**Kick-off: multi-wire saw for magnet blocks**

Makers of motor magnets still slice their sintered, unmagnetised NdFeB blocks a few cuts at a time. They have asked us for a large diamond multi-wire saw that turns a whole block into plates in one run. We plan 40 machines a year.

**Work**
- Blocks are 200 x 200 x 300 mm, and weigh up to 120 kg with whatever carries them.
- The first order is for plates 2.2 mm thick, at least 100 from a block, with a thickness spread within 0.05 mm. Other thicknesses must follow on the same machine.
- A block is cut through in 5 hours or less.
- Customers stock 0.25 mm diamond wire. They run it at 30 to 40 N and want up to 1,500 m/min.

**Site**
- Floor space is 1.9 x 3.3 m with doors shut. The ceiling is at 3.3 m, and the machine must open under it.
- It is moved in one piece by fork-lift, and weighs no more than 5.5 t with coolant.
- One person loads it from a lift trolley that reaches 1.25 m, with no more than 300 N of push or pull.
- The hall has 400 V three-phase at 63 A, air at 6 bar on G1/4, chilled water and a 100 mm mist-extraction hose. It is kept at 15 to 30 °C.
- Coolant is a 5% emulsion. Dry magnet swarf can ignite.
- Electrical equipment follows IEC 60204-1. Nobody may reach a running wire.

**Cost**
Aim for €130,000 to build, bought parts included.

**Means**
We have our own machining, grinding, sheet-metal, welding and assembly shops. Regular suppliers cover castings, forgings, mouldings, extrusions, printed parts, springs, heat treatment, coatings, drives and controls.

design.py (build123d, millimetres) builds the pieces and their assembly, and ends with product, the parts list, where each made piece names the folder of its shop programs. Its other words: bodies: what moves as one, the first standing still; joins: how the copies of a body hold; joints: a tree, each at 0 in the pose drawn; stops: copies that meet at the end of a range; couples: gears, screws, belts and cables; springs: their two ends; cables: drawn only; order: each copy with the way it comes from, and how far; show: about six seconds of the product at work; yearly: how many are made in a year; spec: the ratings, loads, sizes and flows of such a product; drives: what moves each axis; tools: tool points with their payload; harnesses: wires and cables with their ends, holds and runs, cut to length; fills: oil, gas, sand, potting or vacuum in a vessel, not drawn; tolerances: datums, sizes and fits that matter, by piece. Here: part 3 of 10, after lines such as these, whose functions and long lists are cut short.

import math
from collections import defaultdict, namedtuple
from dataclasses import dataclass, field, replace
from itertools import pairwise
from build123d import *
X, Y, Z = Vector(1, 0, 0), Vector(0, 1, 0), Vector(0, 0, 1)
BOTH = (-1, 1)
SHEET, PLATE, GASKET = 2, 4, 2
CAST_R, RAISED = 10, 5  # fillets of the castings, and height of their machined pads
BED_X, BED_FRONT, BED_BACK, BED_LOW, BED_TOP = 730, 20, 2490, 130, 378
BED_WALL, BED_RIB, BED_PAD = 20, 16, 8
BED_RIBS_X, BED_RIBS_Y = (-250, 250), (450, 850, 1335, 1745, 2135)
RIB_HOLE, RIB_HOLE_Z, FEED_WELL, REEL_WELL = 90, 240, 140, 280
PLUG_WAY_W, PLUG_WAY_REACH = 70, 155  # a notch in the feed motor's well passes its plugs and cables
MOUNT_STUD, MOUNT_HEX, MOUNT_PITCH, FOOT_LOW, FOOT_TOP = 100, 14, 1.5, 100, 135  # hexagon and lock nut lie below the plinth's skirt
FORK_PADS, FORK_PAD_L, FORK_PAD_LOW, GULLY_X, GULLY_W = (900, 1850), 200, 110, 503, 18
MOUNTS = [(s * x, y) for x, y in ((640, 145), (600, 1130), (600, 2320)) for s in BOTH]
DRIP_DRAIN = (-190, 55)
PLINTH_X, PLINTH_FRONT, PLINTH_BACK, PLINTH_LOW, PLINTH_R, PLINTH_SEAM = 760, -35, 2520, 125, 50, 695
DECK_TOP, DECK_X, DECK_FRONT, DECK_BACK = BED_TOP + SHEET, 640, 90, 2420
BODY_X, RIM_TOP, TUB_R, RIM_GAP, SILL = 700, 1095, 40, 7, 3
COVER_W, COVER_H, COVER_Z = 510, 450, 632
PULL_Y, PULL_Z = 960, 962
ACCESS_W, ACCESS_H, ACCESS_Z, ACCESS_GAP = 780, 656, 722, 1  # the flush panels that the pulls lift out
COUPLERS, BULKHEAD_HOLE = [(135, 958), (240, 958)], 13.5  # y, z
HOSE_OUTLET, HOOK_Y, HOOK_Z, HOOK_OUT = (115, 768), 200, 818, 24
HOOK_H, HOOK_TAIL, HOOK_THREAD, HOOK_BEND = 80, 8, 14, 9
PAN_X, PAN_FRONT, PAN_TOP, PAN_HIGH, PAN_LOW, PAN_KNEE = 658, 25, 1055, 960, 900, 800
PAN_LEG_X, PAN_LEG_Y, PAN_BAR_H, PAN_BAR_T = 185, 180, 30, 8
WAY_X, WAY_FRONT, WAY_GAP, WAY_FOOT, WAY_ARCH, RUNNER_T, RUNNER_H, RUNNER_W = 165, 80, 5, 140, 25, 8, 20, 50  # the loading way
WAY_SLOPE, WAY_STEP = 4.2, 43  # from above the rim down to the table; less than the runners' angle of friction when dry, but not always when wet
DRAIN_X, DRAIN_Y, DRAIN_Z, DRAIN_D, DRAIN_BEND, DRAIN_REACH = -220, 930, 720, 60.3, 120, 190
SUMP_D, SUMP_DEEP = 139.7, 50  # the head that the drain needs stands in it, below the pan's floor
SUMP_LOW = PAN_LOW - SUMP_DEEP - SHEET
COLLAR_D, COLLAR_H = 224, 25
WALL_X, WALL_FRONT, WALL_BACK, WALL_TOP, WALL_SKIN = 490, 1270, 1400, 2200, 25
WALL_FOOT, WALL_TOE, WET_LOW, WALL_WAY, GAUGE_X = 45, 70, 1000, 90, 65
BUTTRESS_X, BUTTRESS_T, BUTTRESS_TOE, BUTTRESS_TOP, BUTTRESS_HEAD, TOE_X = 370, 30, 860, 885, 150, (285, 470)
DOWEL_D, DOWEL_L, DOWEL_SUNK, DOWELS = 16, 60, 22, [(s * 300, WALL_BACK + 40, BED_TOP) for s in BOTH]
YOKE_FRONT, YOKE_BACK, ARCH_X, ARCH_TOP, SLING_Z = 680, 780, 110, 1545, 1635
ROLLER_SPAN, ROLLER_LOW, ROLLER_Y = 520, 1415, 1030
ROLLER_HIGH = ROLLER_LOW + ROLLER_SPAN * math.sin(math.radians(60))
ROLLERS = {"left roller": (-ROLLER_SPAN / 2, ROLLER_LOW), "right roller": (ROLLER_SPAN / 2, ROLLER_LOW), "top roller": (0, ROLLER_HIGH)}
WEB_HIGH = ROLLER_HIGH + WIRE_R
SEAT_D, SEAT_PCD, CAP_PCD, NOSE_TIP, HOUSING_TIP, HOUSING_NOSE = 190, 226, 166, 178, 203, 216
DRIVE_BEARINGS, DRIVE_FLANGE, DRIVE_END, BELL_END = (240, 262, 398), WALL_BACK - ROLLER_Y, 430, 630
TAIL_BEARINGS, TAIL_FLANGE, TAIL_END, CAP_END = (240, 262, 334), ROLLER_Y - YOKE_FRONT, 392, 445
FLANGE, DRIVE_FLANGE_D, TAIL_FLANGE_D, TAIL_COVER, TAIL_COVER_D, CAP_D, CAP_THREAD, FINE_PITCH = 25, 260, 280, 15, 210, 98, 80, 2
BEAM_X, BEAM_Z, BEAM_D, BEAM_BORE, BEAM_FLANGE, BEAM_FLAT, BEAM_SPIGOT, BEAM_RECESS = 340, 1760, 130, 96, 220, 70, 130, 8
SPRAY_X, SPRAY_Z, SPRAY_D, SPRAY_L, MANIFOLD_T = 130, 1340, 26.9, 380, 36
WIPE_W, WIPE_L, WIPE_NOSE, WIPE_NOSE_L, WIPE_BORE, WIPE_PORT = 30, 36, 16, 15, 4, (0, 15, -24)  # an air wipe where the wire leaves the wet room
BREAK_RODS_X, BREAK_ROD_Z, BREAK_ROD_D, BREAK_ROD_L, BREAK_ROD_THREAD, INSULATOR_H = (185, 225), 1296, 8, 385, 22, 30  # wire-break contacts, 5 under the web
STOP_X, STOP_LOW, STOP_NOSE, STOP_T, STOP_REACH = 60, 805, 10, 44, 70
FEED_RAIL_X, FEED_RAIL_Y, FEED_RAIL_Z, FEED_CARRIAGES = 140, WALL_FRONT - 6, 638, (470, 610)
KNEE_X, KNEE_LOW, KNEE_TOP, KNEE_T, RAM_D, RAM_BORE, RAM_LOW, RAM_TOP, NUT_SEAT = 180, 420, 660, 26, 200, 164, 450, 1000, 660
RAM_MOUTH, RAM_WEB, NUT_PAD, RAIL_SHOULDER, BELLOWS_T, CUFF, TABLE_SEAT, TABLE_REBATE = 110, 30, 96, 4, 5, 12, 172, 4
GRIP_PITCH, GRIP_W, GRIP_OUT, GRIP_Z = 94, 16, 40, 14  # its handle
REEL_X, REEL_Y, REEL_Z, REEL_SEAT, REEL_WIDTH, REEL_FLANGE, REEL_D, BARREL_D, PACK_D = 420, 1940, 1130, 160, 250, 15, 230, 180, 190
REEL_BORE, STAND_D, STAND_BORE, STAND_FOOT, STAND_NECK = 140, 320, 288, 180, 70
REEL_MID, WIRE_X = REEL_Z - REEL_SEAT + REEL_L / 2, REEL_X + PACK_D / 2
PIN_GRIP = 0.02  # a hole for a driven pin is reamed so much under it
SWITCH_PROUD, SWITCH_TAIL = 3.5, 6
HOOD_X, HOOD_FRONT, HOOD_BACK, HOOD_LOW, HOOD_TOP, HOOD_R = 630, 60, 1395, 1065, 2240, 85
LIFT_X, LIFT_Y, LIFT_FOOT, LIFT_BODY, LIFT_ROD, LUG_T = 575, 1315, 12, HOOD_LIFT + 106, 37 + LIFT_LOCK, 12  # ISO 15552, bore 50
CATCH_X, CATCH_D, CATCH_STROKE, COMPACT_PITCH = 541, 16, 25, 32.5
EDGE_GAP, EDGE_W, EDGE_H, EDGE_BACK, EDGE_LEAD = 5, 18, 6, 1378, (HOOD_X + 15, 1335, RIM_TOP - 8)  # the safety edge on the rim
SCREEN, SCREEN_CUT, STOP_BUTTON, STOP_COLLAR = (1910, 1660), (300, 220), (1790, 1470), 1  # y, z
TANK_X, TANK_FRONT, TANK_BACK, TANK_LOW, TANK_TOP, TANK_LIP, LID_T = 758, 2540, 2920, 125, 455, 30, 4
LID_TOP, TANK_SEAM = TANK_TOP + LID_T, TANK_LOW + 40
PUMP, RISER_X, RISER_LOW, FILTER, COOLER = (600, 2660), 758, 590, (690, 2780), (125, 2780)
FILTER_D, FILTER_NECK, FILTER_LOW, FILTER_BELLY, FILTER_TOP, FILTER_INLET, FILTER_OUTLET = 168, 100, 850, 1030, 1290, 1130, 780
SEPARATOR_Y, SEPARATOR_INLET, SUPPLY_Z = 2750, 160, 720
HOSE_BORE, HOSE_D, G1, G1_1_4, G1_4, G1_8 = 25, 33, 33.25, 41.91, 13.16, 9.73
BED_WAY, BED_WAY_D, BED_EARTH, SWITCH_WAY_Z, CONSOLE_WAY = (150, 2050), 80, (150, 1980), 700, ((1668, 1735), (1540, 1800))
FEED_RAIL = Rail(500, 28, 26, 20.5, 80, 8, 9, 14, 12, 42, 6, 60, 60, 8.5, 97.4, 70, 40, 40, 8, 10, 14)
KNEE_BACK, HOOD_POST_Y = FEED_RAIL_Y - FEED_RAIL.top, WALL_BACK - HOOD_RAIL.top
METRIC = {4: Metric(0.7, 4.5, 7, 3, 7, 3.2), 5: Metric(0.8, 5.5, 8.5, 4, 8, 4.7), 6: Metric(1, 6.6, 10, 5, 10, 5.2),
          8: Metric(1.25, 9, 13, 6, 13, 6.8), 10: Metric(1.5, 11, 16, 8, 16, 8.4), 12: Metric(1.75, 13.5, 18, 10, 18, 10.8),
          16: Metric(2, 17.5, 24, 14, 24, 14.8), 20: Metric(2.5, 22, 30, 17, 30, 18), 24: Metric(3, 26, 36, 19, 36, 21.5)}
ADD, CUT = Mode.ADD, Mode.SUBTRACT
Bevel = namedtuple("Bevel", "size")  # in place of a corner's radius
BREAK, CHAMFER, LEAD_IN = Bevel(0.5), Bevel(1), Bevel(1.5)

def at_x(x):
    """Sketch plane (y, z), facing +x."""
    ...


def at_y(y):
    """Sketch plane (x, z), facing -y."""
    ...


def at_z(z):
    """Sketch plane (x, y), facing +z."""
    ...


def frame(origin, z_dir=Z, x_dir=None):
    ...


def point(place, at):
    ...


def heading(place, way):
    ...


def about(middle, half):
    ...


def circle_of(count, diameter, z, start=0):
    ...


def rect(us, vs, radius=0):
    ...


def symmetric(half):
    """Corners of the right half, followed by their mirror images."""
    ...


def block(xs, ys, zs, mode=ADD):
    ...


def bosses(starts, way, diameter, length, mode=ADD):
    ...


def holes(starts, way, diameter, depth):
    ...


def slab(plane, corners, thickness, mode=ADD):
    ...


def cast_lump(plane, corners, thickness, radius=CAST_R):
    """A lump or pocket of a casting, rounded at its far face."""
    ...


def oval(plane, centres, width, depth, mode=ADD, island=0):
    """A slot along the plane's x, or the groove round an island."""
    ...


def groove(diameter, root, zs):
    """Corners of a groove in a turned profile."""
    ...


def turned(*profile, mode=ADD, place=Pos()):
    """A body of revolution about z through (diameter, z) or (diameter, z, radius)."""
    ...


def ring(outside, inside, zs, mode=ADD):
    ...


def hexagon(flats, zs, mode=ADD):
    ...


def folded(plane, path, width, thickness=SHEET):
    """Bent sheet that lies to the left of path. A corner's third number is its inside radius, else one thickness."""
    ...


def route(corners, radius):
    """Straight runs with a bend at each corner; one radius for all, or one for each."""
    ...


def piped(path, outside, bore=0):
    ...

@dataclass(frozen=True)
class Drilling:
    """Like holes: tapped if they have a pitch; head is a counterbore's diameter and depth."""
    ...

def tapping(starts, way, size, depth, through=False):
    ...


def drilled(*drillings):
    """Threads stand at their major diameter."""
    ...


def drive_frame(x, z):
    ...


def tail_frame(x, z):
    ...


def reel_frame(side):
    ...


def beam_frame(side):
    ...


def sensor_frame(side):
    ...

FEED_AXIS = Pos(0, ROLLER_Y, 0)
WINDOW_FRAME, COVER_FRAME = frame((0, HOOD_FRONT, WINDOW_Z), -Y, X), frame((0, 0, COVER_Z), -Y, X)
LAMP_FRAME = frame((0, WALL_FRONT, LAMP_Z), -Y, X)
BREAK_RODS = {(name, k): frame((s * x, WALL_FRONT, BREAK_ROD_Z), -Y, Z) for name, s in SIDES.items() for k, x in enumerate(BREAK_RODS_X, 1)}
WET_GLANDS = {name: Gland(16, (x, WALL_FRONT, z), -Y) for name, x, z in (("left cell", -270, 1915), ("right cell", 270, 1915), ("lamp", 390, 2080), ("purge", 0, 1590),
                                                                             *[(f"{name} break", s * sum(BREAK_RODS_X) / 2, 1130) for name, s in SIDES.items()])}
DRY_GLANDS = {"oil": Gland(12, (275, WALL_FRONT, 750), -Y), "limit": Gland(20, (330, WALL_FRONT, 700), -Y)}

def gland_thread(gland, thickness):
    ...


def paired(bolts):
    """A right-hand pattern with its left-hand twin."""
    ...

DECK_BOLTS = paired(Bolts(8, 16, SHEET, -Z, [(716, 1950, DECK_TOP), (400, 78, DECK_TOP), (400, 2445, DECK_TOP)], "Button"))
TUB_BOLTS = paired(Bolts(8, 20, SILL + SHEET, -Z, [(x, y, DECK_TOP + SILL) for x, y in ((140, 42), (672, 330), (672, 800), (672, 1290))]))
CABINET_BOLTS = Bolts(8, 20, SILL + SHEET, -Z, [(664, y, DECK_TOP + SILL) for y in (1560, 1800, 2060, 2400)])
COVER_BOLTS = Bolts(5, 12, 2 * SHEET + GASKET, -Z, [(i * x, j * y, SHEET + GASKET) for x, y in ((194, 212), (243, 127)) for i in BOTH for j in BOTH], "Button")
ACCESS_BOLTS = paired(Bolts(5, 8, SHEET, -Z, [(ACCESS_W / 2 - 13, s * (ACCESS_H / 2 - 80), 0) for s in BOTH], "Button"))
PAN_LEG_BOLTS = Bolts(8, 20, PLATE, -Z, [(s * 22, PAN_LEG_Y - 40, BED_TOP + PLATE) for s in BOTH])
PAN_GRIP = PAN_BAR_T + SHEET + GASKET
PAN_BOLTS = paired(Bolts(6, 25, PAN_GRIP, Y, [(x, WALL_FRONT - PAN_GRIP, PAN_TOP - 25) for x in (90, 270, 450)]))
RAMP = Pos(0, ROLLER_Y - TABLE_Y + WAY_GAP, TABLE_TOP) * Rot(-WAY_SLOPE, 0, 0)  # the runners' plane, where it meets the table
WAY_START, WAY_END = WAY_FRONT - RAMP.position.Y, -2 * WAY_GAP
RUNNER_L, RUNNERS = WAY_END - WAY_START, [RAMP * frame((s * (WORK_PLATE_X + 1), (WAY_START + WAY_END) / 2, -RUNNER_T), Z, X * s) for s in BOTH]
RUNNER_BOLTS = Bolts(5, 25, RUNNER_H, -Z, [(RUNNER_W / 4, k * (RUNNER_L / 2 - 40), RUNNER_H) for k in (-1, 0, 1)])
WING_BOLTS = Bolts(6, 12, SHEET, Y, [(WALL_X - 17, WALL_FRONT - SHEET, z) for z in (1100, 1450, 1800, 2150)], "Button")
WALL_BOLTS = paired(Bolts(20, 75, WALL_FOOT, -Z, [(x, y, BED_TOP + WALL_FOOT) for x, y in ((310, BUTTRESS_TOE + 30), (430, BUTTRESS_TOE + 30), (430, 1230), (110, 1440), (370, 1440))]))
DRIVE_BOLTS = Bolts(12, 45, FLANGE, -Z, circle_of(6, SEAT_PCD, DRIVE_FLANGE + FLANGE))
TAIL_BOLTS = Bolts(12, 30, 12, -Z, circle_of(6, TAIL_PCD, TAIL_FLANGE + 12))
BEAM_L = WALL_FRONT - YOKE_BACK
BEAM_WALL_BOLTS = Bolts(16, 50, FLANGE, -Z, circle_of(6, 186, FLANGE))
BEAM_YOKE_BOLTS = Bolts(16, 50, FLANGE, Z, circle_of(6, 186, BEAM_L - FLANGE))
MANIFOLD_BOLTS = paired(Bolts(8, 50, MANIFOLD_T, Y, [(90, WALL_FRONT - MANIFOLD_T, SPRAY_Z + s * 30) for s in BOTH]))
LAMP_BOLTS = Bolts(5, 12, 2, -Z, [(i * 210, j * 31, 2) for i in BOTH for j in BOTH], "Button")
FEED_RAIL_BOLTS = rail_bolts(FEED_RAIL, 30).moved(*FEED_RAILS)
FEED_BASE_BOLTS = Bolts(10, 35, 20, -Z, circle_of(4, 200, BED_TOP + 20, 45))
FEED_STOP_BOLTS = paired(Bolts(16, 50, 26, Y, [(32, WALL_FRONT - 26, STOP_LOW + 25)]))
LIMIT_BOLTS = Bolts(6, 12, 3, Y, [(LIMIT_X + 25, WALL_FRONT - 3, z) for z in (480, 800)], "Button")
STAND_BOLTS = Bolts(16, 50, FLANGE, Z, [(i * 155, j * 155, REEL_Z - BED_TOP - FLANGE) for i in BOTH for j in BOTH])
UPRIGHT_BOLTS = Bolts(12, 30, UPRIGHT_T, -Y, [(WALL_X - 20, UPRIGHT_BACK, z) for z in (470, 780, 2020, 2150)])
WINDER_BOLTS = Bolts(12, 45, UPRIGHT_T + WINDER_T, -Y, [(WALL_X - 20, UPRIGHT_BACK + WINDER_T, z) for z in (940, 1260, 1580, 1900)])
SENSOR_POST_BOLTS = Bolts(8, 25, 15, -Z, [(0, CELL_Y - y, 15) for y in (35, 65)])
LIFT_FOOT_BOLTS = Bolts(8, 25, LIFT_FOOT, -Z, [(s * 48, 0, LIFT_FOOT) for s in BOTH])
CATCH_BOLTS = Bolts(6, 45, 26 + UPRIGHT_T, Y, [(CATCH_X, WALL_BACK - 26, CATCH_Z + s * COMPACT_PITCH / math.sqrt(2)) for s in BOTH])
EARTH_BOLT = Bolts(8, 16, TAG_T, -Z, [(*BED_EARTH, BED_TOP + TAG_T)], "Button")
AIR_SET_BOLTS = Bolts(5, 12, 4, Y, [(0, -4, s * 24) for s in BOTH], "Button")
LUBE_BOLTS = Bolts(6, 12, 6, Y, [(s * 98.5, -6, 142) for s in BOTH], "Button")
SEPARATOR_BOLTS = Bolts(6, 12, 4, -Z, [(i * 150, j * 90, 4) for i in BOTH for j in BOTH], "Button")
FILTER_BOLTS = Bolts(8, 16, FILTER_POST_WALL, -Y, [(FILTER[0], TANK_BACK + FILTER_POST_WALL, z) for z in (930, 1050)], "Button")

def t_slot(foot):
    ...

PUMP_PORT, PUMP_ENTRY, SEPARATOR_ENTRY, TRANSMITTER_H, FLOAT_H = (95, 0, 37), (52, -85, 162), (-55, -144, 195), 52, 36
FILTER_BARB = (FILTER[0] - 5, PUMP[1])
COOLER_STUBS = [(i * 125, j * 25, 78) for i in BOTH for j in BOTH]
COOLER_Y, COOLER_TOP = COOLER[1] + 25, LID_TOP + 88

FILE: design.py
def make_bag_filter():
    """A dished bowl under a bell that tapers to its closed top."""
    axis, head, bowl = Pos(*FILTER), FILTER_INLET + 60, FILTER_OUTLET + 20
    with BuildPart() as housing:
        turned((0, FILTER_OUTLET - 22), (48, FILTER_OUTLET - 22), (48, bowl), (FILTER_D, FILTER_LOW - 20, 95), (FILTER_D, FILTER_BELLY, 600), (FILTER_NECK, FILTER_TOP, 15), (0, FILTER_TOP), place=axis)
        block(about(FILTER_BARB[0], 20), (FILTER_BARB[1] - 20, FILTER[1]), about(head, 25))
        bosses([(*FILTER_BARB, FILTER_INLET)], Z, HOSE_BORE, 40)
        bosses([(*FILTER, FILTER_OUTLET)], -X, HOSE_BORE, 70)
        block(about(FILTER[0], 15), (FILTER[1], TANK_BACK), (910, 1070))  # mounting lug
        turned((0, FILTER_OUTLET - 14), (30, FILTER_OUTLET - 14), (30, bowl + 8), (FILTER_D - 50, FILTER_LOW - 5), (FILTER_D - 12, FILTER_LOW + 45), (FILTER_D - 12, FILTER_BELLY), (FILTER_NECK - 8, FILTER_TOP - 20), (0, FILTER_TOP - 20),
               mode=CUT, place=axis)
        holes([(*FILTER_BARB, FILTER_INLET)], Z, 20, 72)
        holes([(*FILTER_BARB, head)], Y, 18, FILTER[1] - FILTER_BARB[1])
        holes([(*FILTER, FILTER_OUTLET)], -X, 20, 70)
        holes(FILTER_BOLTS.along(FILTER_BOLTS.grip), -Y, 8, 15)
    return housing.part


def make_cooler():
    with BuildPart() as cooler:
        slab(at_z(0), rect(about(0, 155), about(0, 55.5), 29), 78)
        bosses(COOLER_STUBS, Z, G1, 10)
        bosses(COOLER_STUBS, Z, HOSE_BORE, 40)
        holes([(x, y, 20) for x, y, _ in COOLER_STUBS], Z, 20, 100)
        holes([(-125, s * 25, 35) for s in BOTH], X, 18, 250)
    return cooler.part


def make_separator():
    with BuildPart() as separator:
        block(about(0, 162), about(0, 110), (0, 4))
        block(about(0, 135), about(0, 120), (0, 220))
        block(about(0, 132), about(0, 117), (4, 220), CUT)
        bosses([(-55, -120, 135)], Y, 130, 240)  # magnet drum
        bosses([(-55, -120, 135)], -Y, 80, 48)  # its gear motor, with a gland
        bosses([SEPARATOR_ENTRY], -Z, 20, 30)
        slab(at_y(90), [(-134, 200), (-134, 204), (-230, 164), (-230, 160)], 180)  # swarf chute
        bosses([(60, -118, SEPARATOR_INLET)], -Y, DRAIN_D, 52)
        holes([(60, -116, SEPARATOR_INLET)], -Y, DRAIN_D - 4, 54)
        holes([(-80, 0, 0)], Z, 90, 4)
        SEPARATOR_BOLTS.clear()
    return separator.part


def make_swarf_bin():
    """Open on top, so that hydrogen can leave; 2.5 l of emulsion stand in it before a run."""
    with BuildPart() as tub:
        slab(at_z(0), rect(about(0, 80), about(0, 130), 15), 150)
        slab(at_z(2), rect(about(0, 78), about(0, 128), 13), 150, CUT)
    return tub.part


def make_hose_tail():
    with BuildPart() as tail:
        turned((0, -16), (G1, -16), (G1, 0), (HOSE_BORE, 0), (HOSE_BORE, 45), (0, 45))
        hexagon(38, (0, 10))
        Hole(10)
    return tail.part


def make_pressure_transmitter():
    with BuildPart() as transmitter:
        turned((3.5, -12), (G1_4, -12), (G1_4, 0), (21, 0), (21, 38), (12, 38), (12, TRANSMITTER_H), (0, TRANSMITTER_H), (0, 6), (3.5, 6))
        hexagon(22, (0, 10))
    return transmitter.part


def make_float_switch():
    """Screws in from above; its float passes the G1 socket."""
    with BuildPart() as switch:
        turned((0, -250), (14, -250), (14, -246), (28, -246, 6), (28, -216, 6), (8, -216), (8, -16), (G1, -16), (G1, 0), (21, 0), (21, 22), (12, 22), (12, FLOAT_H), (0, FLOAT_H))
        hexagon(41, (0, 10))
    return switch.part


def make_hose(corners, radius, outside=HOSE_D, bore=HOSE_BORE):
    with BuildPart() as hose:
        piped(route(corners, radius), outside, bore)
    return hose.part


SEPARATOR_AT = Pos(DRAIN_X - 60, SEPARATOR_Y, LID_TOP)
RISER_HOSE = [(RISER_X, PUMP[1], RISER_LOW), (RISER_X, PUMP[1], RISER_LOW + 70), (*FILTER_BARB, FILTER_INLET - 35), (*FILTER_BARB, FILTER_INLET + 35)]
FILTER_HOSE = [(FILTER[0] - 35, FILTER[1], FILTER_OUTLET), (560, FILTER[1], FILTER_OUTLET), (430, COOLER_Y, FILTER_OUTLET), (COOLER[0] + 125, COOLER_Y, FILTER_OUTLET), (COOLER[0] + 125, COOLER_Y, COOLER_TOP)]
SUPPLY_HOSE = [(0, COOLER_Y, COOLER_TOP), (0, COOLER_Y, SUPPLY_Z), (0, 1580, SUPPLY_Z), (0, 1580, SPRAY_Z), (0, WALL_BACK + 10, SPRAY_Z)]
DRAIN_HOSE = [(DRAIN_X, DRAIN_Y + 140, DRAIN_Z), (DRAIN_X, 1480, DRAIN_Z), (DRAIN_X, 2080, LID_TOP + SEPARATOR_INLET), (DRAIN_X, SEPARATOR_Y - 125, LID_TOP + SEPARATOR_INLET)]


# ---------------------------------------------------------------- Bought sensors, buttons and service units
PROX_D, PROX_L, PROX_THREAD, PROX_AT, PROX_GRIP = 12, 60, 42, 8, 3  # IEC 60947-5-2; the bracket lies PROX_AT behind the sensing face


def make_prox_barrel():
    """Its sensing face lies on z = 0; the far end is the M12 plug."""
    with BuildPart() as barrel:
        turned((0, 0), (PROX_D, 0), *groove(PROX_D, 10.6, (-PROX_THREAD, 10 - PROX_L)), (PROX_D, -PROX_L), (9.6, -PROX_L), (9.6, 6 - PROX_L), (0, 6 - PROX_L))
    return barrel.part


def make_traverse_switch():
    """The short barrel, with a moulded lead."""
    with BuildPart() as barrel:
        turned((0, 0), (PROX_D, 0), (PROX_D, -PROX_THREAD), (6, -PROX_THREAD), (6, -PROX_THREAD - SWITCH_TAIL), (0, -PROX_THREAD - SWITCH_TAIL))
    return barrel.part


def make_insulator():
    with BuildPart() as insulator:
        turned((0, -12), (BREAK_ROD_D, -12, BREAK), (BREAK_ROD_D, 0), (20, 0), (20, INSULATOR_H, CHAMFER), (BREAK_ROD_D, INSULATOR_H), (BREAK_ROD_D, INSULATOR_H - 13), (0, INSULATOR_H - 13))
        hexagon(24, (4, 16))
    return insulator.part


def make_air_wipe():
    """A ring of air blows along the wire toward the nose, and drives the coolant back into the wet room."""
    with BuildPart() as wipe:
        slab(at_z(-WIPE_L), rect(about(0, WIPE_W / 2), about(0, WIPE_W / 2), 4), WIPE_L)
        ring(WIPE_NOSE, 0, (0, WIPE_NOSE_L))
        turned((0, -WIPE_L), (8, -WIPE_L), (WIPE_BORE, 4 - WIPE_L), *groove(WIPE_BORE, 12, about(WIPE_PORT[2], 2)), (WIPE_BORE, -12), (10, WIPE_NOSE_L), (0, WIPE_NOSE_L), mode=CUT)
        holes([WIPE_PORT], -Y, 6, 6)
        holes([WIPE_PORT], -Y, 3, WIPE_W / 2)
    return wipe.part


COMPACT_SIDE, COMPACT_L, COMPACT_CAP, COMPACT_ROD, COMPACT_OUT, COMPACT_TAP = 47, 69, 16.4, 12, 7, 14  # ISO 21287, bore 32
COMPACT_HOLES = [(i * COMPACT_PITCH / 2, j * COMPACT_PITCH / 2, COMPACT_L) for i in BOTH for j in BOTH]
COMPACT_PORTS = {"engage": (0, -COMPACT_SIDE / 2, COMPACT_CAP / 2), "withdraw": (0, -COMPACT_SIDE / 2, COMPACT_L - COMPACT_CAP / 2)}
COMPACT_BARREL = COMPACT_SIDE - 0.6


def make_compact_body():
    """Its rear face lies on z = 0; the barrel has a slot for a sensor on three sides."""
    barrel = COMPACT_L - 2 * COMPACT_CAP
    with BuildPart() as body:
        for z, side, length in ((0, COMPACT_SIDE, COMPACT_CAP), (COMPACT_CAP, COMPACT_BARREL, barrel), (COMPACT_CAP + barrel, COMPACT_SIDE, COMPACT_CAP)):
            slab(at_z(z), rect(about(0, side / 2), about(0, side / 2), 4.7), length)
        for angle in (-90, 0, 90):
            slab(at_z(COMPACT_CAP).rotated((0, 0, angle)), [(x, COMPACT_BARREL / 2 + y) for x, y in t_slot(6.4)], barrel, CUT)
        holes(COMPACT_HOLES, -Z, 5.1, COMPACT_L)
        holes(COMPACT_HOLES, -Z, CATCH_BOLTS.size, 12)
        holes(COMPACT_PORTS.values(), Y, G1_8, 7.5)
        ring(COMPACT_ROD + 0.2, 0, (COMPACT_CAP, COMPACT_L), CUT)
    return body.part

def make_compact_rod():
    top = COMPACT_L + COMPACT_OUT
    with BuildPart() as rod:
        turned((0, COMPACT_CAP + 0.5), (COMPACT_ROD, COMPACT_CAP + 0.5), (COMPACT_ROD, top, BREAK), (8, top), (8, top - COMPACT_TAP), (0, top - COMPACT_TAP))
        for s in BOTH:  # flats for a spanner
            block((s * 5, s * COMPACT_ROD), about(0, COMPACT_ROD), (COMPACT_L + 1, top), CUT)
    return rod.part


OPERATOR_D, OPERATOR_HOLE, BEZEL_D, BEZEL_H = 22, 22.3, 29.5, 11  # IEC 60947-5-1
Operator = namedtuple("Operator", "stem travel depth terminals")  # terminals: between a contact block's two screws
OPERATORS = {"Stop": Operator(18, 5, 52, 28), "Button": Operator(22.5, 4, 52, 28)}
OPERATOR_L, OPERATOR_THREAD, OPERATOR_NUT, OPERATOR_LATCH, CONTACT_W = 18, 14, 5, (-16.5, -15), 10


def make_operator_body(operator):
    """The bezel stands on z = 0; a key lies in the panel's notch."""
    with BuildPart() as body:
        turned((0, -OPERATOR_L), (OPERATOR_D, -OPERATOR_L, BREAK), *groove(OPERATOR_D, OPERATOR_D - 1, OPERATOR_LATCH), (OPERATOR_D, 0), (BEZEL_D, 0), (BEZEL_D, BEZEL_H, Bevel(2)), (operator.stem + 0.3, BEZEL_H), (operator.stem + 0.3, 1), (0, 1))
        block(about(0, 1.5), about(OPERATOR_D / 2, 1.2), (-1.6, 0))
    return body.part


def make_button_head():
    stem, travel = OPERATORS["Button"][:2]
    with BuildPart() as head:
        turned((0, 1.2 + travel), (stem, 1.2 + travel), (stem, BEZEL_H, 0.8), (0, BEZEL_H))
    return head.part


def make_stop_head():
    """A mushroom, fluted so that it can be twisted free."""
    stem, travel = OPERATORS["Stop"][:2]
    with BuildPart() as head:
        turned((0, 1.2 + travel), (stem, 1.2 + travel), (stem, 20), (40, 20, 1.5), (40, 39, 9.5), (0, 39))
        holes(circle_of(12, 44, 20), Z, 6, 19)
    return head.part


def make_stop_collar():
    with BuildPart() as collar:
        ring(90, 0, (0, STOP_COLLAR))
        operator_hole(Pos(0, 0, STOP_COLLAR))
    return collar.part


def operator_hole(place):
    holes([place.position], heading(place, -Z), OPERATOR_HOLE, SHEET)
    slab(Plane(place).offset(-SHEET), rect(about(0, 1.6), (0, 13)), SHEET, CUT)


def make_operator_nut():
    with BuildPart() as nut:
        ring(28, OPERATOR_D, (-SHEET - OPERATOR_NUT, -SHEET))
        holes(circle_of(12, 28, -SHEET), -Z, 2, OPERATOR_NUT)  # grips for the ring spanner
    return nut.part


def make_contact_blocks(operator):
    """Two blocks on a collar that clips on the body's end."""
    terminals = [(i * CONTACT_W / 2, j * operator.terminals / 2, -operator.depth) for i in BOTH for j in BOTH]
    with BuildPart() as blocks:
        slab(at_z(-OPERATOR_THREAD - 10), rect(about(0, 15), about(0, 20), 2), 10)
        bore = OPERATOR_D + 0.1
        turned((0, -OPERATOR_L), (bore, -OPERATOR_L), *groove(bore, bore - 1, OPERATOR_LATCH), (bore, -OPERATOR_THREAD), (0, -OPERATOR_THREAD), mode=CUT)
        for s in BOTH:
            block(about(s * CONTACT_W / 2, CONTACT_W / 2 - 0.2), about(0, 19), (-operator.depth, -OPERATOR_THREAD - 10))
        holes(terminals, Z, 6.6, 2)  # the screws' heads are sunk
        with Locations(terminals):
            Box(5.6, 0.8, 6, mode=CUT)
    return blocks.part


AIR_SET_L, AIR_SET_OUT = 94, 30  # along the pipe, and from the wall to its axis
AIR_SET_PORTS = {s: (s * AIR_SET_L / 2, -AIR_SET_OUT, 0) for s in BOTH}


def make_air_set():
    """A filter-regulator and a micro-filter on one bracket: the purge air must be free of oil."""
    regulator, fine = ((s * 27, -AIR_SET_OUT, 0) for s in BOTH)
    with BuildPart() as unit:
        block(about(0, AIR_SET_L / 2), about(-AIR_SET_OUT, 20), about(0, 14))
        for middle in (regulator, fine):  # bowls, each with its drain
            turned((0, -96), (8, -96), (8, -84), (34, -84, 8), (34, 0), (0, 0), place=Pos(middle))
        turned((0, 0), (24, 0), (24, 36), (29, 36), (29, 68, 3), (0, 68), place=Pos(regulator))  # knob
        turned((0, 0), (12, 0), (12, 24), (40, 24), (40, 43), (36, 43), (36, 41), (0, 41), place=frame(regulator, -Y))  # gauge
        block(about(0, 6.5), (-AIR_SET_BOLTS.grip, 0), about(0, 31))
        block(about(0, 2), (-AIR_SET_OUT, 0), about(0, 12))
        for s, port in AIR_SET_PORTS.items():
            holes([port], X * -s, G1_4, 9)
        AIR_SET_BOLTS.clear()
    return unit.part


LUBE_TANK, LUBE_H = 130, 250
LUBE_OUTLETS, LUBE_SOCKET = [(x, -85, LUBE_H + 12) for x in (20, 40, 60)], (-20, -60, LUBE_H + 12)


def make_lube_pump():
    lid = LUBE_TANK + 10
    with BuildPart() as pump:
        slab(at_z(0), rect(about(0, 85), (-121, -6), 12), LUBE_TANK)
        block(about(0, 90), (-125, 0), (LUBE_TANK, lid))
        block(about(0, 107.5), (-LUBE_BOLTS.grip, 0), (LUBE_TANK, LUBE_TANK + 24))  # lugs
        slab(at_z(lid), rect((-38, 80), (-117, -8), 6), LUBE_H - lid)  # motor and timer
        bosses([(-62, -62, lid)], Z, 34, 22)  # filler
        bosses([*LUBE_OUTLETS, LUBE_SOCKET], -Z, 12, 12)
        holes(LUBE_OUTLETS, -Z, 4.2, 10)
        LUBE_BOLTS.clear()
    return pump.part


# ---------------------------------------------------------------- Bed and plinth
BED_TRAY = BED_TOP - BED_PAD
BED_HEAVY_BOLTS = [WALL_BOLTS, STAND_BOLTS.moved(*map(reel_frame, BOTH))]
BED_LIGHT_BOLTS = [DECK_BOLTS, TUB_BOLTS, EARTH_BOLT, paired(CABINET_BOLTS), FEED_BASE_BOLTS.moved(FEED_AXIS), PAN_LEG_BOLTS.moved(*[Pos(s * PAN_LEG_X, 0) for s in BOTH]),
                   LIFT_FOOT_BOLTS.moved(*[Pos(s * LIFT_X, LIFT_Y, BED_TOP) for s in BOTH])]
FEED_BUFFER = (0, KNEE_BACK - KNEE_T / 2, BED_TOP)
BED_HOLES = [*[bolts.threads() for bolts in BED_HEAVY_BOLTS + BED_LIGHT_BOLTS], tapping([FEED_BUFFER], -Z, 8, 14),
             Drilling(DOWELS, -Z, DOWEL_D - PIN_GRIP, DOWEL_SUNK + 3, reamed=True), Drilling([(x, y, FOOT_LOW) for x, y in MOUNTS], Z, 20, FOOT_TOP - FOOT_LOW, True, MOUNT_PITCH),
             tapping([(*DRIP_DRAIN, BED_LOW)], Z, G1, 22), Drilling([(*DRIP_DRAIN, BED_LOW)], Z, 25, BED_TOP - BED_LOW, True)]


def bed_casting(stock=0):
    """Ribbed and open below. Its top is a drip tray between pads, which carry the stock."""
    top, under, pad = BED_TOP + stock, BED_TRAY - BED_WALL, BED_PAD + stock
    xs = [-BED_X + BED_WALL - BED_RIB / 2, *BED_RIBS_X, BED_X - BED_WALL + BED_RIB / 2]
    ys = [BED_FRONT + BED_WALL - BED_RIB / 2, *BED_RIBS_Y, BED_BACK - BED_WALL + BED_RIB / 2]
    slab(at_z(BED_LOW), rect(about(0, BED_X), (BED_FRONT, BED_BACK), 30), top - BED_LOW)
    bays = [rect((x0 + BED_RIB / 2, x1 - BED_RIB / 2), (y0 + BED_RIB / 2, y1 - BED_RIB / 2), 15) for x0, x1 in pairwise(xs) for y0, y1 in pairwise(ys)]
    add([cast_lump(at_z(BED_LOW), bay, under - BED_LOW) for bay in bays], mode=CUT)
    holes([(sum(bay) / 2, y - BED_RIB / 2, RIB_HOLE_Z) for bay in pairwise(xs) for y in BED_RIBS_Y], Y, RIB_HOLE, BED_RIB)
    holes([(x - BED_RIB / 2, sum(bay) / 2, RIB_HOLE_Z) for bay in pairwise(ys) for x in BED_RIBS_X], X, RIB_HOLE, BED_RIB)
    slab(at_z(BED_TRAY), rect(about(0, DECK_X), (DECK_FRONT, DECK_BACK), 20), pad, CUT)
    slab(at_z(BED_TRAY), symmetric([(130, ROLLER_Y - 130, 20), (130, 1185, 20), (DECK_X, 1185), (DECK_X, 1480)]), pad)  # for feed, wall and lift
    slab(at_z(BED_TRAY), rect(about(BED_WAY[0], 55), (BED_EARTH[1] - 25, BED_WAY[1] + 55), 20), pad)  # keeps drips out of the cable way
    for s in BOTH:
        slab(at_z(BED_TRAY), rect(about(s * REEL_X, STAND_FOOT + RAISED), about(REEL_Y, STAND_FOOT + RAISED), 20), pad)
        slab(at_z(BED_TRAY), rect(about(s * PAN_LEG_X, 50), (PAN_LEG_Y - 70, PAN_LEG_Y + 10), 10), pad)
        slab(at_z(BED_TRAY), rect(sorted((s * (TOE_X[0] - RAISED), s * (TOE_X[1] + RAISED))), (BUTTRESS_TOE - RAISED, WALL_FRONT), 20), pad)
        block(about(s * GULLY_X, GULLY_W / 2), (ROLLER_Y, BED_RIBS_Y[3]), (BED_TRAY, top), CUT)  # the rear of the tray drains to the front
        for y in FORK_PADS:  # the finished machine is lifted here, clear of the skirt
            block((s * (BED_X - BED_WALL), s * BED_X), about(y, FORK_PAD_L / 2), (FORK_PAD_LOW, BED_LOW))
    feet = [(Plane((s * BED_X, y, 0), x_dir=Y * -s, z_dir=X * -s), BED_X - s * x) for x, y in MOUNTS for s in [math.copysign(1, x)]]
    add([cast_lump(side, rect(about(0, 75), (BED_LOW - 25, 270), 25), inward + 65, 20) for side, inward in feet])
    add([cast_lump(side, rect(about(0, 55), (FOOT_TOP, 250), 15), inward + 45) for side, inward in feet], mode=CUT)  # room for the stud's end, and for a hook while the bed is bare
    bosses([(x, y, FOOT_LOW - stock) for x, y in MOUNTS], Z, 80, BED_LOW - FOOT_LOW + stock)
    for bolts in BED_HEAVY_BOLTS:
        bosses([(x, y, BED_TRAY) for x, y, _ in bolts.seats], -Z, 2 * bolts.size, bolts.threads().core_depth)
    bosses([(x, y, BED_TRAY) for x, y, _ in DOWELS], -Z, 2 * DOWEL_D, DOWEL_SUNK + 8)
    bosses([(*DRIP_DRAIN, BED_LOW)], Z, 60, under - BED_LOW)
    block(about(DRIP_DRAIN[0], 10), (DRIP_DRAIN[1], DECK_FRONT), (BED_TRAY, top), CUT)
    holes([(0, ROLLER_Y, top)], -Z, FEED_WELL, top - under)  # wells for the upright motors
    slab(at_z(under), rect(about(0, PLUG_WAY_W / 2), (ROLLER_Y, ROLLER_Y + PLUG_WAY_REACH), 15), top - under, CUT)
    holes([(s * REEL_X, REEL_Y, top) for s in BOTH], -Z, REEL_WELL, top - under)
    holes([(*BED_WAY, top)], -Z, BED_WAY_D, top - under)


def make_bed():
    with BuildPart() as bed:
        bed_casting()
        drilled(*BED_HOLES)
    return bed.part


def make_plinth_deck():
    with BuildPart() as deck:
        slab(at_z(BED_TOP), rect(about(0, PLINTH_X), (PLINTH_FRONT, PLINTH_BACK), PLINTH_R), SHEET)
        slab(at_z(BED_TOP), rect(about(0, DECK_X + 2), (DECK_FRONT, DECK_BACK), 20), SHEET, CUT)
        for pattern in (DECK_BOLTS, TUB_BOLTS, paired(CABINET_BOLTS)):
            pattern.clear()
    return deck.part


def make_plinth_side():
    inside = PLINTH_R - SHEET
    with BuildPart() as side:
        folded(at_z(PLINTH_LOW), [(PLINTH_SEAM, PLINTH_FRONT), (PLINTH_X, PLINTH_FRONT, inside), (PLINTH_X, PLINTH_BACK, inside), (PLINTH_SEAM, PLINTH_BACK)], BED_TOP - PLINTH_LOW)
    return side.part


def make_plinth_end():
    with BuildPart() as end:
        block(about(0, PLINTH_SEAM), (PLINTH_FRONT, PLINTH_FRONT + SHEET), (PLINTH_LOW, BED_TOP))
    return end.part


# ---------------------------------------------------------------- Lower enclosure and drain pan
TUB_BACK = WALL_BACK - 1


def make_enclosure_wall():
    inside = TUB_R - SHEET
    with BuildPart() as wall:
        folded(at_z(DECK_TOP), [(-BODY_X, TUB_BACK), (-BODY_X, 0, inside), (BODY_X, 0, inside), (BODY_X, TUB_BACK)], RIM_TOP - SHEET - DECK_TOP)
        slab(at_y(SHEET), rect(about(0, COVER_W / 2 - 30), about(COVER_Z, COVER_H / 2 - 30), 30), SHEET, CUT)
        COVER_BOLTS.moved(COVER_FRAME).clinch()
        slab(at_x(-BODY_X), rect(about(PULL_Y, ACCESS_W / 2), about(ACCESS_Z, ACCESS_H / 2), 10), 2 * BODY_X, CUT)
        holes([(BODY_X, y, z) for y, z in (*COUPLERS, HOSE_OUTLET)], -X, BULKHEAD_HOLE, SHEET)
        holes([(BODY_X, HOOK_Y, HOOK_Z)], -X, 6, SHEET)
    return wall.part


def make_access_frame():
    """Welded behind a side opening; the panel lies on its lip, flush with the wall."""
    x, y = ACCESS_W / 2, ACCESS_H / 2
    with BuildPart() as lip:
        slab(at_z(-SHEET - PLATE), rect(about(0, x + 15), (-y - 10, y + 15), 5), PLATE)
        slab(at_z(-SHEET - PLATE), rect(about(0, x - 25), (5 - y, y - 15), 10), PLATE, CUT)
        ACCESS_BOLTS.tap(through=PLATE)
    return lip.part


def make_access_panel():
    """Behind it lie the feed drive with its switches and carriages, the drain hose and the hood's throttles."""
    with BuildPart() as panel:
        slab(at_z(-SHEET), rect(about(0, ACCESS_W / 2 - ACCESS_GAP), about(0, ACCESS_H / 2 - ACCESS_GAP), 10 - ACCESS_GAP), SHEET)
        block(about(0, 19), about(PULL_Z - ACCESS_Z, 55), (-SHEET, 0), CUT)  # for the flush pull
        ACCESS_BOLTS.clear()
    return panel.part


def make_enclosure_rim():
    with BuildPart() as rim:
        slab(at_z(RIM_TOP - SHEET), symmetric([(BODY_X, 0, TUB_R), (BODY_X, TUB_BACK), (HOOD_X + RIM_GAP, TUB_BACK), (HOOD_X + RIM_GAP, HOOD_FRONT - RIM_GAP, HOOD_R + RIM_GAP)]), SHEET)
        holes([EDGE_LEAD], Z, 8, 8)
    return rim.part


def make_enclosure_sill():
    with BuildPart() as sill:
        slab(at_z(DECK_TOP), symmetric([(BODY_X - SHEET, SHEET, TUB_R - SHEET), (BODY_X - SHEET, TUB_BACK), (650, TUB_BACK), (650, 62, 20)]), SILL)
        TUB_BOLTS.clear()
    return sill.part


def make_service_cover():
    with BuildPart() as cover:
        slab(at_z(GASKET), rect(about(0, COVER_W / 2), about(0, COVER_H / 2), 50), SHEET)
        COVER_BOLTS.clear()
    return cover.part


def make_cover_gasket():
    with BuildPart() as gasket:
        slab(at_z(0), rect(about(0, COVER_W / 2 - 3), about(0, COVER_H / 2 - 3), 47), GASKET)
        slab(at_z(0), rect(about(0, COVER_W / 2 - 30), about(0, COVER_H / 2 - 30), 30), GASKET, CUT)
        COVER_BOLTS.clear()
    return gasket.part


def make_gun_hook():
    with BuildPart() as hook:
        piped(route([(-HOOK_TAIL, 0, 0), (HOOK_OUT, 0, 0), (HOOK_OUT, 0, HOOK_H)], HOOK_BEND), 6)
    return hook.part


PAN_SECTION = [(PAN_FRONT, PAN_TOP), (PAN_FRONT, PAN_HIGH), (PAN_KNEE, PAN_LOW), (WALL_FRONT - GASKET, PAN_LOW), (WALL_FRONT - GASKET, PAN_TOP)]


def make_drain_pan():
    with BuildPart() as pan:
        folded(at_x(-PAN_X), PAN_SECTION, 2 * PAN_X)
        holes([(0, ROLLER_Y, PAN_LOW)], Z, RAM_D + 14, SHEET)
        holes([(DRAIN_X, DRAIN_Y, PAN_LOW)], Z, SUMP_D - 2 * SHEET, SHEET)
        PAN_BOLTS.clear()
    return pan.part


def make_pan_gasket():
    """Between the pan's back and the wall."""
    with BuildPart() as gasket:
        slab(at_y(WALL_FRONT), rect(about(0, WALL_X), (WET_LOW + 5, PAN_TOP + 1), 2), GASKET)
        holes(PAN_BOLTS.along(PAN_GRIP - GASKET), Y, METRIC[6].clear, GASKET)
    return gasket.part


PAN_BAR_BOLTS = replace(PAN_BOLTS, grip=PAN_BAR_T)


def make_pan_clamp_bar():
    """Presses the pan's back on its gasket over the wall's whole width."""
    _, y, z = PAN_BOLTS.seats[0]
    with BuildPart() as bar:
        block(about(0, WALL_X), (y, y + PAN_BAR_T), about(z, PAN_BAR_H / 2))
        PAN_BAR_BOLTS.clear()
    return bar.part


def make_pan_cheek():
    with BuildPart() as cheek:
        slab(at_x(-SHEET / 2), PAN_SECTION, SHEET)
    return cheek.part


PAN_FALL = (PAN_HIGH - PAN_LOW) / (PAN_KNEE - PAN_FRONT)


def pan_floor(y, above=0):
    """A point under the pan's slope."""
    return y, PAN_HIGH - PAN_FALL * (y - PAN_FRONT) + above * math.hypot(1, PAN_FALL)


def make_pan_leg():
    with BuildPart() as leg:
        folded(at_x(-40), [(PAN_LEG_Y - 60, BED_TOP), (PAN_LEG_Y, BED_TOP, 6), (*pan_floor(PAN_LEG_Y), 6), pan_floor(PAN_LEG_Y - 60)], 80, PLATE)
        PAN_LEG_BOLTS.clear()
    return leg.part


WAY_THREADS = RUNNER_BOLTS.moved(*RUNNERS)


def on_ramp(along, above):
    return tuple(point(RAMP, (0, along, above)))[1:]


def make_loading_way():
    """A ramp from above the rim down to the table. Its webs stand over the pan's legs, pass the table, and end on the pan's bolted back."""
    front, back, floor = WAY_FRONT - 20, WALL_FRONT - GASKET - SHEET, PAN_LOW + SHEET
    toe, heel, step = WAY_FRONT + WAY_FOOT, back - WAY_FOOT, on_ramp(WAY_END, -WAY_STEP)
    beyond, deep = WALL_BACK - RAMP.position.Y, PAN_LOW - RIM_TOP
    side = [(front, RIM_TOP + 20), pan_floor(front, SHEET), pan_floor(toe, SHEET), pan_floor(toe + WAY_ARCH, WAY_ARCH), pan_floor(PAN_KNEE, WAY_ARCH), (heel - WAY_ARCH, PAN_LOW + WAY_ARCH),
            (heel, floor), (back - 4, floor), (back, floor + 4), (back, WET_LOW - 5), (*step, 6), on_ramp(WAY_END, 0)]
    with BuildPart() as way:
        folded(Plane(RAMP * Location(at_y(beyond))), [(WAY_X, deep), (WAY_X, -RUNNER_T, 6), (-WAY_X, -RUNNER_T, 6), (-WAY_X, deep)], beyond - WAY_START, PLATE)
        slab(at_x(-WAY_X), side, 2 * WAY_X, Mode.INTERSECT)
        under = Plane(RAMP).offset(-RUNNER_T - PLATE)
        for k in BOTH:  # the pan is rinsed through these
            slab(under, rect(about(0, 70), about((WAY_START + WAY_END) / 2 + k * 160, 120), 20), PLATE, CUT)
        slab(under, rect(about(0, 70), about(WAY_END, GRIP_OUT), 20), PLATE, CUT)  # the work plate's handle sinks into this with the table
        WAY_THREADS.tap(through=PLATE)
    return way.part


RUNNER_SECTION = [(-RUNNER_W / 2, 0), (RUNNER_W / 2, 0), (RUNNER_W / 2, RUNNER_H), (0, RUNNER_H), (0, RUNNER_T), (-RUNNER_W / 2, RUNNER_T)]


def make_loading_runner():
    """It ends a little above the table at 0; its shoulder leads the work plate through the yoke's arch."""
    with BuildPart() as runner:
        slab(at_y(RUNNER_L / 2), RUNNER_SECTION, RUNNER_L)
        RUNNER_BOLTS.clear()
    return runner.part


def make_pan_collar():
    with BuildPart() as collar:
        ring(COLLAR_D, COLLAR_D - 2 * SHEET, (0, COLLAR_H))
    return collar.part


def make_drain_sump():
    with BuildPart() as sump:
        ring(SUMP_D, SUMP_D - 2 * SHEET, (0, SUMP_DEEP))
    return sump.part


def make_sump_floor():
    with BuildPart() as floor:
        ring(SUMP_D, DRAIN_D - 2 * SHEET, (0, SHEET))
    return floor.part


def make_drain_elbow():
    with BuildPart() as elbow:
        piped(route([(0, 0, 0), (0, 0, DRAIN_Z - SUMP_LOW), (0, DRAIN_REACH, DRAIN_Z - SUMP_LOW)], DRAIN_BEND), DRAIN_D, DRAIN_D - 2 * SHEET)
    return elbow.part


WING_IN, WING_OUT, WING_TOP, WING_KICK = WALL_X - 32, HOOD_X - 6, HOOD_TOP - 5, 14


def make_splash_wing(side):
    """Its foot is bent forward, and drips into the pan."""
    with BuildPart() as wing:
        folded(at_x(WING_IN), [(WALL_FRONT - WING_KICK, PAN_TOP - 7), (WALL_FRONT, PAN_TOP + 25), (WALL_FRONT, WING_TOP)], WING_OUT - WING_IN)
        holes([(WIRE_X, WALL_FRONT, WEB_HIGH)], -Y, WIPE_NOSE + 2, SHEET)  # the air wipe is centred on the wire in it
        WING_BOLTS.clear()
        if side < 0:
            mirror(about=Plane.YZ, mode=Mode.REPLACE)
    return wing.part


WIPER_W, WIPER_T = 30, 3


def make_wing_wiper():
    """Closes the gap between a wing and the hood's side."""
    with BuildPart() as wiper:
        block(about(0, WIPER_W / 2), (-WIPER_T, 0), (PAN_TOP + 28, WING_TOP))
    return wiper.part


def make_roof_seal():
    """On top of the wall; the hood's roof comes down on it."""
    with BuildPart() as seal:
        block(about(0, HOOD_X - 10), (WALL_FRONT, WALL_FRONT + 20), (WALL_TOP, HOOD_TOP - SHEET))
    return seal.part


# ---------------------------------------------------------------- Cutting head
RIB_BACK, DRY_FRONT = WALL_BACK - RAISED, WALL_FRONT + RAISED
WALL_PADS = [(about(0, WALL_X), (WET_LOW, WALL_TOP)), (about(0, STOP_X + RAISED), (STOP_LOW - RAISED, PAN_LOW)), *[(about(x - 5, 24), about(z, 25)) for x, _, z in LIMIT_BOLTS.seats],
             *[(about(x, 18), about(z, 18)) for _, (x, _, z), _ in DRY_GLANDS.values()]]
RAIL_PADS = [sorted((s * (FEED_RAIL_X - 20), s * (FEED_RAIL_X + FEED_RAIL.width / 2))) for s in BOTH]
RAIL_PAD_Z = about(FEED_RAIL_Z, FEED_RAIL.length / 2)
WALL_HOLES = [*[bolts.threads() for bolts in (DRIVE_BOLTS.moved(*[drive_frame(*at) for at in ROLLERS.values()]), BEAM_WALL_BOLTS.moved(*map(beam_frame, BOTH)), FEED_RAIL_BOLTS, FEED_STOP_BOLTS,
                                              LIMIT_BOLTS, PAN_BOLTS, paired(WING_BOLTS), MANIFOLD_BOLTS, LAMP_BOLTS.moved(LAMP_FRAME), paired(UPRIGHT_BOLTS), paired(WINDER_BOLTS))],
              tapping([(0, WALL_BACK, SPRAY_Z)], -Y, G1, 22), Drilling([(0, WALL_BACK, SPRAY_Z)], -Y, 24, WALL_BACK - WALL_FRONT, True),  # coolant
              tapping([(GAUGE_X, WALL_BACK, SPRAY_Z)], -Y, G1_4, 15), Drilling([(GAUGE_X, WALL_BACK, SPRAY_Z)], -Y, 11, WALL_BACK - WALL_FRONT, True),
              Drilling(WALL_BOLTS.along(WALL_FOOT), Z, METRIC[20].clear, WALL_FOOT, True), Drilling(DOWELS, Z, DOWEL_D - PIN_GRIP, WALL_FOOT - RAISED, True, reamed=True),
              *[gland_thread(gland, WALL_SKIN) for gland in (WET_GLANDS | DRY_GLANDS).values()], tapping([rod.position for rod in BREAK_RODS.values()], Y, BREAK_ROD_D, 14),
              tapping([(s * FEED_RAIL_X, WALL_FRONT + 60, WALL_TOP) for s in BOTH], -Z, 24, 40)]  # lifting eyes


def wall_casting(stock=0):
    """A flat wet face in front; ribs and bosses behind. Two buttresses under the pan keep the head from nodding."""
    low, foot = BED_TOP - stock, BED_TOP + WALL_FOOT - RAISED
    seats = [(x, DRY_FRONT, z) for x, z in ROLLERS.values()]
    rows, columns = (BED_TOP + 35, 900, 1200, 1640, WALL_TOP - 45), (-WALL_X + 25, -FEED_RAIL_X, FEED_RAIL_X, WALL_X - 25)
    block(about(0, WALL_X), (DRY_FRONT, RIB_BACK), (low, WALL_TOP))
    bays = [rect((x0 + 15, x1 - 15), (z0 + 10, z1 - 10), 20) for x0, x1 in pairwise(columns) for z0, z1 in pairwise(rows)]
    add([cast_lump(at_y(RIB_BACK), bay, RIB_BACK - WALL_FRONT - WALL_SKIN) for bay in bays], mode=CUT)
    bosses(seats, Y, DRIVE_FLANGE_D + 2 * RAISED, WALL_BACK - DRY_FRONT + stock)
    bosses([(s * BEAM_X, DRY_FRONT, BEAM_Z) for s in BOTH], Y, BEAM_FLANGE + 2 * RAISED, 45)
    bosses([(x, DRY_FRONT, z) for x, _, z in FEED_STOP_BOLTS.seats], Y, 40, 38)
    oval(Plane((GAUGE_X / 2, DRY_FRONT, SPRAY_Z), X, Y), GAUGE_X, 56, WALL_BACK - DRY_FRONT + stock)  # coolant inlet and its pressure tap
    for xs, zs in WALL_PADS:
        block(xs, (WALL_FRONT - stock, DRY_FRONT), zs)
    slab(at_z(low), symmetric([(410, RIB_BACK), (410, WALL_BACK + WALL_TOE, 15)]), foot - low)
    for s in BOTH:
        block((s * (WALL_X - 40), s * WALL_X), (RIB_BACK, WALL_BACK + stock), (low, WALL_TOP))  # for the upright
        block(about(s * FEED_RAIL_X, 20), (FEED_RAIL_Y - RAIL_SHOULDER - stock, DRY_FRONT), RAIL_PAD_Z)
        slab(at_z(low), [(s * TOE_X[0], DRY_FRONT), *[(s * x, BUTTRESS_TOE, 15) for x in TOE_X], (s * TOE_X[1], DRY_FRONT)], foot - low)
        slab(at_x(s * BUTTRESS_X - BUTTRESS_T / 2), [(BUTTRESS_TOE, foot), (DRY_FRONT, foot), (DRY_FRONT, BUTTRESS_TOP), (WALL_FRONT - BUTTRESS_HEAD, BUTTRESS_TOP, 30)], BUTTRESS_T)
    bosses([(x, y, foot) for x, y, _ in WALL_BOLTS.seats], Z, 46, RAISED + stock)
    holes([(x, WALL_FRONT - stock, z) for x, _, z in seats], Y, SEAT_D - 2 * stock, WALL_BACK - WALL_FRONT + 2 * stock)
    for at in ROLLERS.values():
        seat_lead_in(drive_frame(*at), DRIVE_FLANGE, stock)
    holes([(DRAIN_X, DRY_FRONT, DRAIN_Z)], Y, WALL_WAY, WALL_SKIN)

def make_spindle_wall():
    with BuildPart() as wall:
        wall_casting()
        for xs in RAIL_PADS:  # each rail lies against a shoulder
            block(xs, (FEED_RAIL_Y - RAIL_SHOULDER, FEED_RAIL_Y), RAIL_PAD_Z, CUT)
        holes([(s * BEAM_X, WALL_FRONT, BEAM_Z) for s in BOTH], Y, BEAM_SPIGOT, BEAM_RECESS)
        drilled(*WALL_HOLES)
    return wall.part


def seat_lead_in(place, mouth, stock):
    """Cast in; it leads the cartridge and its O-ring into the seat."""
    root = mouth - 6
    turned((0, root - 2 * stock), *[(SEAT_D + z - root, z) for z in (root - 2 * stock, mouth + stock)], (0, mouth + stock), mode=CUT, place=place)


YOKE_HOLES = [TAIL_BOLTS.moved(*[tail_frame(*at) for at in ROLLERS.values()]).threads(), BEAM_YOKE_BOLTS.moved(*map(beam_frame, BOTH)).threads()]


def yoke_casting(stock=0):
    """Carries the rollers' front bearings; the work passes under its arch."""
    low, out, top = ROLLER_LOW - 150, ROLLER_SPAN / 2 + 150, ROLLER_HIGH + 150
    back, web = YOKE_BACK - RAISED, 55
    seats = [(x, back, z) for x, z in ROLLERS.values()]
    add(cast_lump(at_y(back), symmetric([(ARCH_X, ARCH_TOP, 50), (ARCH_X, low, 140), (out, low, 140), (BEAM_X + 135, BEAM_Z + 95, 120), (80, top, 150)]), web, RAISED))
    bosses(seats, -Y, TAIL_FLANGE_D + 6, back - YOKE_FRONT + stock)
    bosses([(s * BEAM_X, back, BEAM_Z) for s in BOTH], Y, BEAM_FLANGE + 4, RAISED + stock)
    holes(seats, -Y, SEAT_D - 2 * stock, back - YOKE_FRONT + stock)
    for at in ROLLERS.values():
        seat_lead_in(tail_frame(*at), TAIL_FLANGE, stock)
    holes([(0, back, SLING_Z)], -Y, 80, web)  # for the sling, then the purge tube


def make_yoke():
    with BuildPart() as yoke:
        yoke_casting()
        holes([(s * BEAM_X, YOKE_BACK, BEAM_Z) for s in BOTH], -Y, BEAM_SPIGOT, BEAM_RECESS)
        drilled(*YOKE_HOLES)
    return yoke.part


BEAM_NOSE, BEAM_PAD = BEAM_RECESS - 2, (22, 60)
BEAM_HOLES = [Drilling(bolts.along(FLANGE), -bolts.way, METRIC[bolts.size].clear, FLANGE, True) for bolts in (BEAM_WALL_BOLTS, BEAM_YOKE_BOLTS)]
BEAM_THREADS = SENSOR_POST_BOLTS.moved(*[beam_frame(s).inverse() * sensor_frame(s) for s in BOTH]).threads()


def beam_end(stock=0):
    spigot, rim, seat = BEAM_SPIGOT - 0.04 + 2 * stock, BEAM_FLANGE + 2 * stock, BEAM_D + 26
    return [(BEAM_BORE, -BEAM_NOSE - stock), (spigot, -BEAM_NOSE - stock, CHAMFER), (spigot, -stock), (rim, -stock), (rim, FLANGE + stock), (seat, FLANGE + stock),
            (seat, FLANGE + RAISED), (BEAM_D, FLANGE + 30, 20)]


def beam_casting(stock=0):
    """A tube with a flange and a spigot at each end, and a pad for the tension sensor."""
    turned(*beam_end(stock), *[(diameter, BEAM_L - z, *edge) for diameter, z, *edge in reversed(beam_end(stock))])
    slab(at_y(BEAM_FLAT + stock), rect(about(0, BEAM_PAD[0]), (BEAM_PAD[1], BEAM_L - BEAM_PAD[1]), CAST_R), 15 + stock)


def make_tie_beam():
    with BuildPart() as beam:
        beam_casting()
        drilled(*BEAM_HOLES, BEAM_THREADS)
    return beam.part
